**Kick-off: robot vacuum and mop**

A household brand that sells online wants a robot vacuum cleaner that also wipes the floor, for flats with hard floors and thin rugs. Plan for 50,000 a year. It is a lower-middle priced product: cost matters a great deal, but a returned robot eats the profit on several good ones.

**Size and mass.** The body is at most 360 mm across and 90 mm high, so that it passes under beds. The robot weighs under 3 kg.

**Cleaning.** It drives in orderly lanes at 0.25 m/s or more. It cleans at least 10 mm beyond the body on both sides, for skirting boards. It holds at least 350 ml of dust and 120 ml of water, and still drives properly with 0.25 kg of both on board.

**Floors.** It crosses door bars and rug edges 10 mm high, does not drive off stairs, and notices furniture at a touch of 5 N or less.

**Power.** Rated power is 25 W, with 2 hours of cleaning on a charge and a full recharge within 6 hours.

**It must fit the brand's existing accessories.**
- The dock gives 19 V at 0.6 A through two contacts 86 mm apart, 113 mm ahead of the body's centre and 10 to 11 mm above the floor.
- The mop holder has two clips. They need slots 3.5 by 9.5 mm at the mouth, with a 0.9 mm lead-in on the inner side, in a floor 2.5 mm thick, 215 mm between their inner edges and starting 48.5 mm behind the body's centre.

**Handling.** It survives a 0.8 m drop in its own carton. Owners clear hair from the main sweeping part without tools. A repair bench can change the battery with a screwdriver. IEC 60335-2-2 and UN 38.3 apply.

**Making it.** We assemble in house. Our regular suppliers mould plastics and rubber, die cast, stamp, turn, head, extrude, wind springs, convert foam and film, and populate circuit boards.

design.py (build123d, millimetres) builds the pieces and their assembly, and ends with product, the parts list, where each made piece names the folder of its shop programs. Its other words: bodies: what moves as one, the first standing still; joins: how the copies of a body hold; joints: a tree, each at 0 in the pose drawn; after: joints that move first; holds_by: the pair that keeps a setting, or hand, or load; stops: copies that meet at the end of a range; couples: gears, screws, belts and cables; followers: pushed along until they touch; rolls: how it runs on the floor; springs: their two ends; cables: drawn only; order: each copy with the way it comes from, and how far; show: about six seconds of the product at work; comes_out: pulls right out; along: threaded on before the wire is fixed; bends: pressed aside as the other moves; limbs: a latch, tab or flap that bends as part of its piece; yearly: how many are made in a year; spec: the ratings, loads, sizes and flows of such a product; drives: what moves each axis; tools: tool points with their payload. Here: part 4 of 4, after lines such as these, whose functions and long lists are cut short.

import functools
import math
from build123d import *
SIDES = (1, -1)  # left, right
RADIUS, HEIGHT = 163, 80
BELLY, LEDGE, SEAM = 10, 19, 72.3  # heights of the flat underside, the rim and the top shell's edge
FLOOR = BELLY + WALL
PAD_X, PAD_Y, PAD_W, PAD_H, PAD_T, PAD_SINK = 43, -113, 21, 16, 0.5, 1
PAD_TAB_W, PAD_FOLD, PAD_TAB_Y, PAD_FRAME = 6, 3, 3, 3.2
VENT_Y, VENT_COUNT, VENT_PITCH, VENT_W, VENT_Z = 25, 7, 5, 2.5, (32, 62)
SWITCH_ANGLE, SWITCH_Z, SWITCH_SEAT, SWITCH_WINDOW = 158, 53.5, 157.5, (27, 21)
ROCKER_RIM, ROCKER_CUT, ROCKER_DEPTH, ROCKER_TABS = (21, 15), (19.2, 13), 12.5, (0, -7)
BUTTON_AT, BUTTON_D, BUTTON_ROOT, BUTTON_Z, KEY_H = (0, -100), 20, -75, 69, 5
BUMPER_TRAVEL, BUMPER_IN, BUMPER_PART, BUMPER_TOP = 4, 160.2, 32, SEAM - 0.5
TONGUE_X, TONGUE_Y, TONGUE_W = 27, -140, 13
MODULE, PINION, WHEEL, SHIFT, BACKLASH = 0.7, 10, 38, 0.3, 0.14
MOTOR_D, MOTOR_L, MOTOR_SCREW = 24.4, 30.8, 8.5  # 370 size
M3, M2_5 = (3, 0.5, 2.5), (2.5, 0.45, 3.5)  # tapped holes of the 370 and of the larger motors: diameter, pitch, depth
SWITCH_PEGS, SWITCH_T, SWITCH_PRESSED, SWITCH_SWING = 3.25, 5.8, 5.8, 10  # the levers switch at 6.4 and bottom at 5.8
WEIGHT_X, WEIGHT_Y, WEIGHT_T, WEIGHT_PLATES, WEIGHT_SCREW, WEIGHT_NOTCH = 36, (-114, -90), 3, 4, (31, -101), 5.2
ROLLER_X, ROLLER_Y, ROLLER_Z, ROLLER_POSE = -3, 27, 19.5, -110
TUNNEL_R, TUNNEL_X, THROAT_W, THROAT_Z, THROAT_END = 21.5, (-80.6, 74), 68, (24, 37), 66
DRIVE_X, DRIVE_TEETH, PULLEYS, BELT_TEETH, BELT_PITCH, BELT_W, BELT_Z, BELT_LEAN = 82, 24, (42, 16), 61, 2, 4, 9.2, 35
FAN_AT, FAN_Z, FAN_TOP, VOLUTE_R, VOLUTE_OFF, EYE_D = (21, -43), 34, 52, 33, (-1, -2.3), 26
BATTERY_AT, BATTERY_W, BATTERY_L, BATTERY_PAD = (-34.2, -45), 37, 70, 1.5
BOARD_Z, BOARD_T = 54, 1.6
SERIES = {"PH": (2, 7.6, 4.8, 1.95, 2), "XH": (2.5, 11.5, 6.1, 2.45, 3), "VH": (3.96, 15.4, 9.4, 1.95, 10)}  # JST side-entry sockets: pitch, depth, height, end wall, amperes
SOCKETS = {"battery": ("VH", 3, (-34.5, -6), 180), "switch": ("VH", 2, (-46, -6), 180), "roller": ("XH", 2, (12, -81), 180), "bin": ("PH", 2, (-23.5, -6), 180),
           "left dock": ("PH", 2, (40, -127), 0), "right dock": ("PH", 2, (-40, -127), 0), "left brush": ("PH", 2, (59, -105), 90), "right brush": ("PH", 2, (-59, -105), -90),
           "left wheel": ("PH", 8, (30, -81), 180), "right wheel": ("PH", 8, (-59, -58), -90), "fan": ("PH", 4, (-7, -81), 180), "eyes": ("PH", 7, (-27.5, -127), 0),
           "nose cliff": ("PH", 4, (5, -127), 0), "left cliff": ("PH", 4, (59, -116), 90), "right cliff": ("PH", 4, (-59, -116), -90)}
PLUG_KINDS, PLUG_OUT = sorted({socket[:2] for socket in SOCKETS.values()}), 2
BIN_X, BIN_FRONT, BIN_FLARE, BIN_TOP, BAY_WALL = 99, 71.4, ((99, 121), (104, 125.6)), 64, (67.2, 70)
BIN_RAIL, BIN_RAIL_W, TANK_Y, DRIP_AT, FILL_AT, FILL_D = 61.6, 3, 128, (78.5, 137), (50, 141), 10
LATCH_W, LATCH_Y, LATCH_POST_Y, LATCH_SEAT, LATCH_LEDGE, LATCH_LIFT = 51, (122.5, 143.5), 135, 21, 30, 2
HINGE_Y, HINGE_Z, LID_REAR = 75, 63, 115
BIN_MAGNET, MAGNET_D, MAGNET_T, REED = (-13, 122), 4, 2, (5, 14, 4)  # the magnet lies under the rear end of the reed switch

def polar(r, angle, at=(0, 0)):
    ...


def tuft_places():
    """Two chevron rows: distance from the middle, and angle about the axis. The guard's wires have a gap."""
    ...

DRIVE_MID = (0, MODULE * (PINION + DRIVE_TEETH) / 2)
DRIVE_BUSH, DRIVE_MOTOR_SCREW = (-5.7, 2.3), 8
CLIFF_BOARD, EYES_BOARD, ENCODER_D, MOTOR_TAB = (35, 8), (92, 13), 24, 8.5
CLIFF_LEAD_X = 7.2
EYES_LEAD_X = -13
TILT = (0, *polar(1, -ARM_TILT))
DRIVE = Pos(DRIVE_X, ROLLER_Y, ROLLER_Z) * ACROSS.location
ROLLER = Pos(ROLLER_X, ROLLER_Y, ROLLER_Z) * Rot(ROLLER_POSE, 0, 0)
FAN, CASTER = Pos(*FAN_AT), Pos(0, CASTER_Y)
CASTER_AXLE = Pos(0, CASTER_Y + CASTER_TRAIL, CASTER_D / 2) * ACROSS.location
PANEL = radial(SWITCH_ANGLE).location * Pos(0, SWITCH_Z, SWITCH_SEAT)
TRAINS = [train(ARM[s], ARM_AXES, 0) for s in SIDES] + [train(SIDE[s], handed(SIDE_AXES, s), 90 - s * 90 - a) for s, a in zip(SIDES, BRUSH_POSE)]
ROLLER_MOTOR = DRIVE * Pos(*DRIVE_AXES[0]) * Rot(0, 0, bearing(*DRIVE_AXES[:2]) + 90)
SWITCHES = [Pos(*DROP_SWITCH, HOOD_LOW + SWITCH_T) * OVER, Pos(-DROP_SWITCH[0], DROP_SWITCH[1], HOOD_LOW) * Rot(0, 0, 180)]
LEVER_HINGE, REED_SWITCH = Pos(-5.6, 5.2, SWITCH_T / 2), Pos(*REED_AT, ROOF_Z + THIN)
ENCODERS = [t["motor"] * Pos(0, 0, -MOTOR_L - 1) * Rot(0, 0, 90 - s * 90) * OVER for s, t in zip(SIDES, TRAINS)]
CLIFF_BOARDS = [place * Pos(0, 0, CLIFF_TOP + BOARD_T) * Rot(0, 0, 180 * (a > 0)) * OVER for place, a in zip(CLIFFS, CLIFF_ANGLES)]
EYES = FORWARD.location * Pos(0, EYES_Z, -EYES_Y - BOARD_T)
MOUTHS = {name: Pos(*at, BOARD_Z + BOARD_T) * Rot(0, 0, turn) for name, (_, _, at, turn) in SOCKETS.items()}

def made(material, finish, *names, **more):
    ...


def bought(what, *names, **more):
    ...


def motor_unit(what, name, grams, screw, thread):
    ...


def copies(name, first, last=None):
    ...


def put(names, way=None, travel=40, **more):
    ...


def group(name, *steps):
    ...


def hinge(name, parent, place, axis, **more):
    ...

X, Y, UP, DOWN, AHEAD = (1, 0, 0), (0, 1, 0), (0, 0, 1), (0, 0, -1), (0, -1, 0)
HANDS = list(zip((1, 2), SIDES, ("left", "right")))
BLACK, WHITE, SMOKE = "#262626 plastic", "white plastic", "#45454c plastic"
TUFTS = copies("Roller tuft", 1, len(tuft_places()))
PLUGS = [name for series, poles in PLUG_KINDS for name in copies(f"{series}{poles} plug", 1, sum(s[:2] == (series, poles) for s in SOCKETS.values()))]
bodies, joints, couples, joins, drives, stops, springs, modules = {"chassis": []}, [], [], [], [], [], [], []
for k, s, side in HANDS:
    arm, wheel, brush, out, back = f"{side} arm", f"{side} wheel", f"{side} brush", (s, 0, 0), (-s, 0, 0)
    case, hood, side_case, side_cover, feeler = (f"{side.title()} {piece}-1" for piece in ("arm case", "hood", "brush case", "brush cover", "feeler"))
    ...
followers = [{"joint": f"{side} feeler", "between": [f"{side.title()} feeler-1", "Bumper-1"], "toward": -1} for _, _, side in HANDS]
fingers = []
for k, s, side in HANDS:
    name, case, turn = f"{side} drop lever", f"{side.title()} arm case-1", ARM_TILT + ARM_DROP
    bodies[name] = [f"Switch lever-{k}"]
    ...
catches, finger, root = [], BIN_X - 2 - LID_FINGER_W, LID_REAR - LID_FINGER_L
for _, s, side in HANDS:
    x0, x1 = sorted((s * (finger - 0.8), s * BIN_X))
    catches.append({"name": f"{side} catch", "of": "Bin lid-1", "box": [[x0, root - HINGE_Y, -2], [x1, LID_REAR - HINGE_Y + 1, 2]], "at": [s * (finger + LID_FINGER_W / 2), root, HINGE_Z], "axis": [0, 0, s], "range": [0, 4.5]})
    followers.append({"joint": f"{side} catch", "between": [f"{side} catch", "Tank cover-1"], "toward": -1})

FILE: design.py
bodies.update({
    "start key": ["Key plunger-1"],
    "bumper": ["Bumper-1", "Bumper strip-1", "Visor-1", "Sensor strip-1", "Strain relief-3", *copies("Strip screw", 1, 6), *copies("Sensor screw", 1, 2)],
    "caster": ["Caster carrier-1", "Caster stem-1", "Caster clip-1", "Caster axle-1"], "caster roller": ["Caster roller-1"],
    "roller": ["Roller core-1", "Idle cap-1", "Drive cap-1", "Roller pin-1", "Roller gear-1", *TUFTS],  # the gear stays in its case when the roller is drawn off its square
    "roller pulley": ["Pulley gear-1"], "roller rotor": ["Roller rotor-1", "Motor pulley-1"], "fan": ["Fan rotor-1", "Impeller-1", "Shroud-1"],
    "bin": ["Bin-1", "Tank cover-1", "Tank plug-1", "Bin magnet-1", "Wick-1", "Wick-2", "Filter tray-1", "Tray gasket-1", "Filter mesh-1", "Filter foam-1", "HEPA filter-1", "Inlet flap-1", "Latch spring-1"],
    "bin lid": ["Bin lid-1", "Lid gasket-1"], "latch": ["Latch pad-1", "Latch hook-1", "Latch screw-1"]})


def lead(d, finish, *way, to="chassis"):
    """A cable from corner to corner, bent to 3.6 diameters; its last stretch moves with the body that it goes to."""
    way = [Vector(point) for point in way]
    headings = [(b - a).normalized() for a, b in zip(way, way[1:])]
    through = [(way[0], headings[0])]
    for corner, before, after in zip(way[1:], headings, headings[1:]):
        tangent = 3.6 * d * math.tan(math.radians(before.get_angle(after)) / 2)
        through += [(corner - before * tangent, before), (corner + after * tangent, after)]
    through.append((way[-1], headings[-1]))
    return {"d": d, "finish": finish, "through": [[to if k >= len(through) - 2 else "chassis", list(point), list(heading)] for k, (point, heading) in enumerate(through)]}


def spot(place, *at):
    return (place * Pos(*at)).position

def plug(name, pole, out):
    """Where a lead leaves its plug, and its first corner, this far out."""
    series, poles = SOCKETS[name][:2]
    pitch, _, height = SERIES[series][:3]
    return [spot(MOUTHS[name], pitch * (pole - (poles + 1) / 2), -PLUG_OUT - y, height / 2) for y in (0, out)]


def loom(name, colours, out, *way, to="chassis", row=None):
    """A wire from each pole of a plug, running side by side from there on, to end along row."""
    way, wires = [*plug(name, (len(colours) + 1) / 2, out), *map(Vector, way)], []
    headings = [(b - a).normalized() for a, b in zip(way, way[1:])]
    for pole, colour in enumerate(colours, 1):
        start = plug(name, pole, out)[0]
        aside, corners = (start - way[0]) / 2, []
        for corner, before, after in zip(way[1:], headings, headings[1:]):
            slip = aside.dot(after) / (1 + before.dot(after))
            corners.append(corner + aside - before * slip)
            aside -= (before + after) * slip
        twist = row * math.copysign(aside.length, aside.dot(row)) - aside if row else Vector()
        wires.append(lead(0.9, colour, start, *corners[:-1], corners[-1] + twist, way[-1] + aside + twist, to=to))
    return wires


RED, DARK, BLUE, YELLOW = "red plastic", "black plastic", "blue plastic", "yellow plastic"
FOUR, SIX = (RED, BLUE, YELLOW, DARK), (RED, DARK, BLUE, YELLOW, WHITE, "green plastic")
cables = []
for pole, colour in zip((1, 2, 3), (RED, YELLOW, DARK)):
    start, corner = plug("battery", pole, 8)
    cables.append(lead(1.8, colour, start, corner, (start.X, -1.5, 19), (start.X, BATTERY_AT[1] + BATTERY_L / 2, 19)))
for k, colour in enumerate((RED, DARK)):
    tab = spot(PANEL, ROCKER_TABS[1 - k], 2.4, -ROCKER_DEPTH - 4)
    cables.append(lead(1.8, RED, *plug("switch", k + 1, 16 - 2 * k), (-88, 60 - 4 * k, 63), tab + (0, 0, 10), tab))
    pin = spot(REED_SWITCH, 1.25 - 2.5 * k, -REED[1] / 2 - 3, REED[2] - 1.1)
    start, corner = plug("bin", k + 1, 10)
    cables.append(lead(1.1, YELLOW, start, corner, (start.X, 24, pin.Z), pin - (0, 16, 0), pin))
    tab = spot(ROLLER_MOTOR, 0, MOTOR_TAB * (1 - 2 * k), -40.8 + 1.5 * k)
    start, corner = plug("roller", 2 - k, 7)
    cables.append(lead(1.3, colour, start, corner, (start.X + 2, -60, 67), (tab.X, -30 - 2 * k, 67), (tab.X, -12, tab.Z), tab))
cables += loom("fan", (RED, DARK, BLUE, YELLOW), 8, (-7, -69, 19), (*polar(17.6, 228, FAN_AT), 19))
eyes = spot(EYES, EYES_LEAD_X, 0, 0)
cables += loom("eyes", (*SIX, "grey plastic"), 8, eyes + (0, 10, 0), eyes, to="bumper", row=Vector(X))
cliffs = [spot(place, CLIFF_LEAD_X, 0, -0.45) for place in CLIFF_BOARDS]
cables += loom("nose cliff", FOUR, 9, cliffs[0] + (0, 11.5, 0), cliffs[0])
for k, s, side in HANDS:
    cables += loom(f"{side} cliff", FOUR, 8, (s * 86, -112, 58), (s * 106, -72, 58), (s * 117, -68.9, 58), (s * 119, -68.4, cliffs[k].Z), cliffs[k])
    tab = Vector(s * (PAD_X - PAD_W / 2 + 2), PAD_Y + PAD_TAB_Y, FLOOR + PAD_T + 0.65)
    cables.append(lead(1.3, (RED, DARK)[k - 1], *plug(f"{side} dock", 1.5, 6), (s * 36.2, -135, 44), (s * 36.2, -135, 22.5), (s * 36.2, -117, tab.Z), tab))
    near, far = sorted((spot(TRAINS[k + 1]["motor"], 0, u * MOTOR_TAB, -MOTOR_L - 2.2) for u in SIDES), key=lambda tab: tab.Y)
    start, corner = plug(f"{side} brush", 1, 8)
    cables.append(lead(1.3, RED, start, corner, (corner.X, corner.Y, near.Z), near))
    start, corner = plug(f"{side} brush", 2, 12)
    cables.append(lead(1.3, DARK, start, corner, (corner.X, corner.Y, far.Z), (s * 79, -88, far.Z), far))
    encoder = spot(ENCODERS[k - 1], 10, 0, BOARD_T)
    across = [(66, -60, 58.5)] if s > 0 else []
    cables += loom(f"{side} wheel", SIX, 13 if s > 0 else 8, *across, encoder - (s * 12, 0, 0), encoder, to=f"{side} arm", row=Vector(TILT))
    for n in (0, 1):
        pin, z = spot(SWITCHES[k - 1], -5.08 * n, -3.3, SWITCH_T / 2) + (0, 0, 0.6), 72 - 1.6 * n
        start, corner = plug(f"{side} wheel", 7 + n if s > 0 else 8 - n, 6)
        cables.append(lead(1.1, YELLOW, start, corner, corner + (s * 5, 5, z - corner.Z), (s * 88, pin.Y, z), (pin.X, pin.Y, z), pin))

product = {
    "name": "Robot vacuum and mop",
    "yearly": 50000,
    "pieces": {
        **made("ABS", BLACK, "Chassis", "Support rim", "Bumper strip", "Switch panel", "Left arm case", "Right arm case", "Left hood", "Right hood", "Wheel hub",
               "Left brush case", "Right brush case", "Left brush cover", "Right brush cover", "Roller core", "Idle cap", "Drive cap", "Roller housing", "Guard", "Drive case", "Drive cover",
               "Volute", "Fan cover", "Duct", "Impeller", "Shroud", "Battery cover", "Bay roof", "Filter tray"),
        **made("PC-ABS", BLACK, "Top shell", "Bumper"),
        **made("PC", "grey plastic", "Top plate"),
        **made("PC", "#d8dcd8 plastic", "Board cover"),
        **made("ABS", "#38383d plastic", "Latch pad"),
        **made("PC", "light grey plastic", "Button"),
        **made("PC", SMOKE, "Bin", "Tank cover", "Bin lid"),
        **made("PC", "#141416 plastic", "Visor", "Cliff window"),
        **made("acetal (POM)", WHITE, "Pinion", "Cluster gear", "Output gear", "Spindle gear", "Roller gear", "Pulley gear", "Motor pulley", "Left feeler", "Right feeler", "Latch hook"),
        **made("acetal (POM)", BLACK, "Arm cover", "Caster carrier", "Brush hub", "Bearing block"),
        **made("PA6", BLACK, "Caster roller"),
        **made("TPE", "black rubber", "Tyre", "Brush arms", "Tank plug"),
        **made("rubber EPDM", "black rubber", "Scraper lip", "Inlet flap"),
        **made("foam", "dark grey foam", "Throat gasket", "Duct gasket", "Lid gasket", "Tray gasket", "Filter foam", "Battery pad"),
        **made("fabric", "white fabric", "Filter mesh"),
        **made("PET", WHITE, "Label"),
        **made("brass C260", "nickel", "Charging pad", set=True),
        **made("stainless spring steel 301", "stainless steel", "Leaf spring", flexible=True),
        **made("stainless steel 304", "stainless steel", "Guard wire", set=True),
        **made("stainless steel 304", "stainless steel", "Latch spring"),
        **made("steel DC01", "zinc steel", "Nose weight"),
        **made("spring steel", "steel", "Wheel spring", "Feeler spring"),
        **made("cold-heading steel C10C", "nickel", "Drive shaft", "Caster stem"),
        **made("FR4", "green", "Main board", "Cliff board", "Sensor strip", "Encoder board"),
        **bought("TAPPING 2.9x9.5", "Body screw", "Brush case screw", "Housing screw", "Battery screw", "Washer screw", finish="blackened steel"),
        **bought("TAPPING 2.9x19", "Weight screw"),
        **bought("TAPPING 2.2x6.5", "Button screw", "Sensor screw", "Leaf screw", finish="blackened steel"),
        **bought("TAPPING 2.2x8", "Cliff screw", "Strip screw", "Arm screw", "Brush cover screw", "Drive screw", "Fan cover screw", "Rim screw", "Roof screw", "Latch screw", "Brush screw", finish="blackened steel"),
        **bought("TAPPING 2.2x9.5", "Board screw", "Hood screw", "Fan screw"),
        **bought("ISO7045 M3x4", "Motor screw"), **bought("ISO7045 M2.5x5", "Small motor screw"),  # with a locking patch
        **bought("large washer ISO 7093 M3", "Washer", material="steel", finish="zinc steel", grams=0.35),
        **bought("ISO2338 2x14", "Gear pin"), **bought("MAGNET 4x2", "Bin magnet"),
        **bought("grip ring for a 4 mm caster stem, spring wire 0.4", "Caster clip", material="spring steel", finish="steel", grams=0.01, flexible=True),
        **bought("reed switch in a moulded case 14 x 5 x 4, normally open, 0.5 A", "Reed switch", material="pbt", finish="black plastic", grams=0.4),
        **bought("half-length grooved pin ISO 8745 3 x 14", "Roller pin", material="stainless steel 304", finish="stainless steel", grams=0.8),
        **bought("axle pin 3 x 36, knurled at one end", "Caster axle", material="stainless steel 304", finish="stainless steel", grams=2),
        **bought("sintered bronze bush 3 x 6 x 6", "Bush", material="sintered bronze", finish="bronze", grams=0.85),
        **bought("sintered bronze bush 8 x 12 x 8", "Spindle bush", material="sintered bronze", finish="bronze", grams=3.3),
        **bought("sintered bronze bush 10 x 14 x 8", "Gear bush", material="sintered bronze", finish="bronze", grams=4),
        **motor_unit("brushed DC motor 370 with knurled shaft and rear shaft, 12 V, 5600 rpm, 3 mN m rated, 1.1 A stall", "Wheel", 50, MOTOR_SCREW, M3),
        **motor_unit("brushed DC motor 370 with knurled shaft, 12 V, 9500 rpm, 2.5 mN m rated, 1.5 A stall", "Brush", 50, MOTOR_SCREW, M3),
        **motor_unit("brushed DC motor RS-385 with knurled shaft, 12 V, 9500 rpm, 8 mN m rated, 2.9 A stall", "Roller", 78, DRIVE_MOTOR_SCREW, M2_5),
        **motor_unit("brushless fan motor with driver and knurled shaft, 14.4 V 12 W, 14000 rpm", "Fan", 65, DRIVE_MOTOR_SCREW, M2_5),
        **bought("timing belt round-tooth 2 mm, 4 wide, endless, 122 long, 61 teeth", "Belt", material="rubber", finish="black rubber", grams=0.6, flexible=True),
        **bought("ring magnet 13 x 2 x 2, 8 poles", "Encoder magnet", material="ferrite", finish="dark grey", grams=1),
        **bought("lithium-ion battery pack 14.4 V 2500 mAh, 4 x 18650, with protection board and thermistor", "Battery", finish="blue plastic", grams=200),
        **bought("subminiature microswitch with lever, 13 x 6, 3 A", "Microswitch", material="pbt", finish="black plastic", grams=0.5),
        **bought("subminiature microswitch with lever, 13 x 6, 3 A", "Switch lever", material="stainless steel 301", finish="stainless steel", grams=0.1),
        **bought("snap-in on-off switch KCD1-101 with a rocker, 10 A", "Power switch", "Power rocker", material="pa66", finish="black plastic", grams=2),
        **bought("slotted photo-interrupter ITR9608", "Light gate", material="PC", finish="black plastic", grams=0.7),
        **bought("tactile switch PTS645, 5 high, 50 mA", "Start key", "Key plunger", material="pa66", finish="black plastic", grams=0.15),
        **{f"{series}{poles} plug": {"bought": f"JST {series} connector, {poles} poles, side-entry socket and plug, {SERIES[series][4]} A", "material": "pa66", "finish": WHITE, "grams": 0.2 * poles}
           for series, poles in PLUG_KINDS},
        **bought("rubber grommet for a 6 mm hole, 6 x 4, 1.5 mm panel", "Grommet", material="rubber", finish="black rubber", grams=0.23),
        **bought("bead of hot-melt adhesive", "Strain relief", material="TPE", finish="#e6e0c8 plastic", grams=0.1),
        **bought("nylon bristle tuft 5 x 2.4 x 58", "Side tuft", material="nylon bristle", finish="black plastic", grams=0.3, flexible=True),
        **bought("nylon bristle tuft 2.2 x 14.6 with wire anchor", "Roller tuft", material="nylon bristle", finish="#3a3a3a plastic", grams=0.06, flexible=True),
        **bought("pleated HEPA filter 86 x 30 x 9.5 with foam edge", "HEPA filter", material="paper", finish="white", grams=8),
        **bought("felt wick 4 x 6", "Wick", material="felt", finish="grey", grams=0.03)},
    "bodies": bodies,
    "joins": joins + [
        ["Label-1", "Chassis-1", "glue"], ["Switch panel-1", "Chassis-1", "glue"], ["Power switch-1", "Switch panel-1", "snap"], ["Top plate-1", "Top shell-1", "glue"], ["Visor-1", "Bumper-1", "glue"],
        *[[name, "Chassis-1", "stake"] for name in copies("Charging pad", 1, 2)], *[[name, "Chassis-1", "glue"] for name in copies("Cliff window", 1, 3) + copies("Throat gasket", 1, 2) + copies("Duct gasket", 1, 2)],
        ["Caster stem-1", "Caster carrier-1", "press"], ["Caster axle-1", "Caster carrier-1", "press"],
        *[[name, "Roller core-1", "press"] for name in TUFTS],  # each is driven in folded round a wire anchor, which bites into the hole's wall
        ["Idle cap-1", "Roller core-1", "glue"], ["Drive cap-1", "Roller core-1", "glue"], ["Roller pin-1", "Idle cap-1", "press"], ["Bush-3", "Bearing block-1", "press"],
        ["Guard-1", "Roller housing-1", "snap"], ["Guard wire-1", "Guard-1", "stake"], ["Guard wire-2", "Guard-1", "stake"], ["Scraper lip-1", "Guard-1", "glue"],
        ["Gear bush-1", "Drive case-1", "press"], ["Gear pin-9", "Drive case-1", "press"], ["Motor pulley-1", "Roller rotor-1", "press"],
        ["Impeller-1", "Fan rotor-1", "press"], ["Shroud-1", "Impeller-1", "weld"], ["Duct-1", "Fan cover-1", "weld"],
        *[[name, "Main board-1", "solder"] for name in ("Light gate-1", "Light gate-2", "Start key-1", *PLUGS)], ["Reed switch-1", "Bay roof-1", "glue"], ["Bin magnet-1", "Tank cover-1", "glue"],
        ["Strain relief-3", "Sensor strip-1", "glue"], ["Battery pad-1", "Battery cover-1", "glue"], ["Tray gasket-1", "Filter tray-1", "glue"],
        ["Tank cover-1", "Bin-1", "weld"], ["Tank plug-1", "Tank cover-1", "press"], ["Wick-1", "Bin-1", "press"], ["Wick-2", "Bin-1", "press"], ["Inlet flap-1", "Bin-1", "glue"], ["Lid gasket-1", "Bin lid-1", "glue"],
        ["Filter tray-1", "Bin-1", "rests"], ["Filter mesh-1", "Filter tray-1", "rests"], ["Filter foam-1", "Filter mesh-1", "rests"], ["HEPA filter-1", "Filter foam-1", "rests"]],
    "joints": joints + [
        hinge("caster", "chassis", CASTER, UP), hinge("caster roller", "caster", CASTER_AXLE, X),
        hinge("roller", "chassis", ROLLER, X), hinge("roller pulley", "chassis", DRIVE * Pos(*DRIVE_MID), X), hinge("roller rotor", "chassis", ROLLER_MOTOR, X), hinge("fan", "chassis", FAN * Pos(0, 0, FAN_Z), UP),
        {"name": "bumper", "type": "slide", "on": "chassis", "moves": "bumper", "at": [0, TONGUE_Y, BUMPER_PART], "axis": Y, "range": [0, BUMPER_TRAVEL]},  # a hit on one side also turns it a little in its slots
        {"name": "bin", "type": "slide", "on": "chassis", "moves": "bin", "at": [0, BIN_FRONT, BIN_RAIL], "axis": Y, "range": [0, 110], "comes_out": True, "after": {"latch": LATCH_LIFT}, "holds_by": ["Latch hook-1", "Bay roof-1"]},
        {"name": "start key", "type": "slide", "on": "chassis", "moves": "start key", "at": [*BUTTON_AT, BOARD_Z + KEY_H], "axis": DOWN, "range": [0, 0.3]},
        {"name": "latch", "type": "slide", "on": "bin", "moves": "latch", "at": [0, LATCH_POST_Y, LATCH_LEDGE], "axis": UP, "range": [0, LATCH_LIFT]},
        hinge("bin lid", "bin", Pos(0, HINGE_Y, HINGE_Z), X, range=[0, 126], after={"latch": LATCH_LIFT, "bin": 100}, holds_by=["Bin lid-1", "Tank cover-1"])],
    "stops": stops + [{"joint": "bumper", "at": at, "between": ["Bumper-1", "Chassis-1"]} for at in (0, BUMPER_TRAVEL)] + [
        {"joint": "latch", "at": 0, "between": ["Latch hook-1", "Bin-1"]}, {"joint": "latch", "at": LATCH_LIFT, "between": ["Latch pad-1", "Bin-1"]},
        {"joint": "bin lid", "at": 0, "between": ["Lid gasket-1", "Filter tray-1"]}, {"joint": "bin lid", "at": 126, "between": ["Bin lid-1", "Bin-1"]}],
    "couples": couples + [
        {"follows": "roller pulley", "drive": "roller", "ratio": -DRIVE_TEETH / PINION, "between": ["Pulley gear-1", "Roller gear-1"]},
        {"follows": "roller rotor", "drive": "roller pulley", "between": ["Motor pulley-1", "Pulley gear-1"], "belt": "Belt-1"}],
    "limbs": [{"name": "button", "of": "Button-1", "box": [[-12, BUTTON_AT[1] - 12, BOARD_Z], [12, BUTTON_ROOT - 1, HEIGHT + 1]], "at": [0, BUTTON_ROOT - 1, BUTTON_Z + 0.6], "axis": X, "range": [0, 0.8]},
              {"name": "flap", "of": "Inlet flap-1", "box": [[-THROAT_W, 0, -1], [THROAT_W, THROAT_Z[1], 2]], "at": [ROLLER_X, BIN_FRONT + 2.4, THROAT_Z[1]], "axis": X, "range": [0, 60]}, *catches, *fingers],
    "followers": followers + [{"joint": "start key", "between": ["Key plunger-1", "button"], "toward": -1}],
    "bends": [["Leaf spring-1", "Bumper-1"], *[[tuft, f"Tyre-{k}"] for k in (1, 2) for tuft in copies("Side tuft", 3 * k - 2, 3 * k)]],
    "springs": springs + [{"copy": "Latch spring-1", "from": ["latch", [0, LATCH_POST_Y, LATCH_SEAT]], "to": ["bin", [0, LATCH_POST_Y, LATCH_LEDGE]]}],
    "drives": drives + [{"joint": "roller", "by": ["Roller motor-1", "Roller rotor-1"], "rated": 0.042, "peak": 0.16, "speed": 7500},
                        {"joint": "fan", "by": ["Fan motor-1", "Fan rotor-1"], "rated": 0.006, "peak": 0.008, "speed": 84000}],
    "rolls": {"along": AHEAD, "wheels": [["left wheel", "Tyre-1"], ["right wheel", "Tyre-2"], ["caster roller", "Caster roller-1"]]},
    "tools": [{"on": "Bin-1", "at": [0, 115, 35], "payload_kg": 0.25}],
    #   3.3 V, 2 A from a step-down converter, which starts at 11.8 V, so that a flat pack gets the charger's whole trickle.
    #   Dock 19 V, 0.6 A from the two pads (one wire each) through a 1 A fuse and a CN3704, which charges by itself: trickle, 0.6 A, 16.8 V, stop. The pack's three wires carry plus, thermistor and minus.
    # The 12 V motors are held to their voltage by the pulse width.
    # Wheel motors: a DRV8870 bridge each, which limits at 0.49 A; six wires to the encoder board serve motor and 3.3 V Hall latches. Drop switches: an input each, two wires from the same plug.
    # Side brush motors: a DRV8870 each, which limits at 0.65 A (0.3 N m); two wires each, red on pole 1; the board feeds the right one the other way round, so both sweep inward.
    # Roller motor: low-side MOSFET, 2.9 A; two wires. Each of the three brushes has a shunt on an input of its own, by which the controller cuts off a jam.
    # Fan: its own driver on the battery rail, 0.9 A; four wires with speed command and tacho. Bin's reed switch: an input, two wires.
    # Cliff boards (four wires each) and sensor strip (seven): 3.3 V, pulsed emitters, analogue inputs, two receivers. Light gates, gyroscope and start key sit on the main board.
    "cables": cables,
    "order": [
        put("Chassis-1"), put(copies("Charging pad", 1, 2), DOWN), put(copies("Cliff window", 1, 3), DOWN), put(copies("Cliff board", 1, 3), UP, 60), put(copies("Cliff screw", 1, 6), UP),
        put("Switch panel-1", UP), put(["Power switch-1", "Power rocker-1"], (*polar(1, SWITCH_ANGLE), 0)),
        put(["Throat gasket-1", "Duct gasket-1"], path=[[0, -5, 0], [0, 0, 70]]), put(["Throat gasket-2", "Duct gasket-2"], Y, 110),
        group("caster", put("Caster carrier-1"), put("Caster stem-1", DOWN), put("Caster roller-1", DOWN), put("Caster axle-1", X), put("Caster clip-1", UP)), put("@caster", DOWN, 50),
        *[put(plate, UP, 60) for plate in copies("Nose weight", 1, WEIGHT_PLATES)], put(copies("Weight screw", 1, 2), UP),
        group("roller drive", put("Drive case-1"), put("Gear bush-1", X), put("Gear pin-9", X), put(["Roller motor-1", "Roller rotor-1"], (-1, 0, 0)), put(copies("Small motor screw", 1, 2), X), put("Roller gear-1", X),
              put("Pulley gear-1", X), put("Belt-1", X), put("Motor pulley-1", X), put("Drive cover-1", X), put(copies("Drive screw", 1, 3), X)),
        group("roller unit", put("Roller housing-1"), put("@roller drive", X, 60), put(copies("Drive screw", 4, 5), X)), put("@roller unit", UP, 80), put(copies("Housing screw", 1, 4), UP),
        *modules,
        group("impeller", put("Impeller-1"), put("Shroud-1", UP)), group("duct", put("Fan cover-1"), put("Duct-1", UP)),
        group("fan", put("Volute-1"), put(copies("Grommet", 1, 3), UP), put(["Fan motor-1", "Fan rotor-1"], DOWN), put(copies("Small motor screw", 3, 4), UP), put("@impeller", UP), put("@duct", UP), put(copies("Fan cover screw", 1, 3), UP)),
        put("@fan", UP, 80), put(copies("Washer", 5, 7), UP), put(copies("Fan screw", 1, 3), UP),
        put("Battery-1", UP, 80), group("battery cover", put("Battery cover-1"), put("Battery pad-1", DOWN)), put("@battery cover", UP, 70), put(copies("Battery screw", 1, 2), UP),
        group("bumper", put("Bumper-1"), put("Visor-1", AHEAD), put("Sensor strip-1", Y), put(copies("Sensor screw", 1, 2), Y), put("Strain relief-3", in_place="poured")), put("@bumper", UP, 70),
        put("Leaf spring-1", path=[[0, 8, 0], [0, 0, 50]]), put("Leaf screw-1", UP), put(["Left feeler-1", "Right feeler-1"], UP), put(copies("Feeler spring", 1, 2), UP), put(copies("Washer", 1, 4), UP), put(copies("Washer screw", 1, 4), UP),
        put("Bumper strip-1", DOWN), put(copies("Strip screw", 1, 6), DOWN),
        group("main board", put("Main board-1"), put(copies("Light gate", 1, 2), DOWN), put(["Start key-1", "Key plunger-1"], UP), put(PLUGS, UP)), put("@main board", UP), put("Board cover-1", UP), put(copies("Board screw", 1, 4), UP),
        put("Support rim-1", UP), put(copies("Rim screw", 1, 4), UP),
        put("Bay roof-1", UP), put(copies("Roof screw", 1, 4), UP), put("Reed switch-1", UP),
        group("bin lid", put("Bin lid-1"), put("Lid gasket-1", DOWN)), group("tray", put("Filter tray-1"), put("Tray gasket-1", AHEAD)),
        group("bin", put("Bin-1"), put(copies("Wick", 1, 2), DOWN), put("Inlet flap-1", path=[[0, 8, 0], [0, 0, 60]]), put("@tray", UP), put("Filter mesh-1", UP), put("Filter foam-1", UP), put("HEPA filter-1", UP), put("@bin lid", UP),
              put("Tank cover-1", UP), put("Tank plug-1", UP), put("Bin magnet-1", UP)), put("@bin", Y, 110),
        put("Latch spring-1", DOWN), put("Latch pad-1", DOWN), put("Latch hook-1", UP, 50), put("Latch screw-1", UP, 50),  # the latch is fitted on the bench, and its ramp rides over the catch as the bin goes in
        group("top", put("Top shell-1"), put("Top plate-1", UP), put("Button-1", DOWN), put(copies("Button screw", 1, 2), DOWN)), put("@top", UP), put(copies("Body screw", 1, 8), DOWN, 70),
        group("bearing block", put("Bearing block-1"), put("Bush-3", X)),
        group("roller", put("Roller core-1"), *[put(name, (0, *polar(1, ROLLER_POSE + angle - 90)), 20) for name, (_, angle) in zip(TUFTS, tuft_places())],
              put("Drive cap-1", X), put("Idle cap-1", (-1, 0, 0)), put("Roller pin-1", (-1, 0, 0)), put("@bearing block", (-1, 0, 0))), put("@roller", path=[[-4, 0, 0], [0, 0, -50]]),
        group("guard", put("Guard-1"), put("Scraper lip-1", UP), put(copies("Guard wire", 1, 2), DOWN)), put("@guard", turn={"at": [0, 0, BELLY], "axis": X, "angle": -20}, path=[[0, 4, -1.5], [0, 0, -40]]),
        put(["@left brush"], DOWN), put(["@right brush"], DOWN), put(copies("Brush screw", 1, 2), DOWN), put("Label-1", DOWN),
    ],
    "show": [{"move": {"roll": 250, "left brush": -1080, "right brush": 1080, "roller": 2160, "fan": 7200}, "seconds": 2.5, "steady": True},
             {"move": {"bumper": BUMPER_TRAVEL}, "seconds": 0.4}, {"move": {"bumper": 0, "roll": 150, "caster": 180}, "seconds": 1},
             {"move": {"latch": LATCH_LIFT}, "seconds": 0.4}, {"move": {"bin": 100}, "seconds": 1}, {"move": {"bin lid": 100}, "seconds": 0.8}],
    "spec": {"size": [None, None, HEIGHT], "grams": 2700, "volts": 14.4, "watts": 25, "run_hours": 2,
             "flows": [{"of": "air", "in": [ROLLER_X, ROLLER_Y + TUNNEL_R + 5, sum(THROAT_Z) / 2], "out": [RADIUS - 2, VENT_Y, sum(VENT_Z) / 2], "open": {"flap": 60}}]},
}
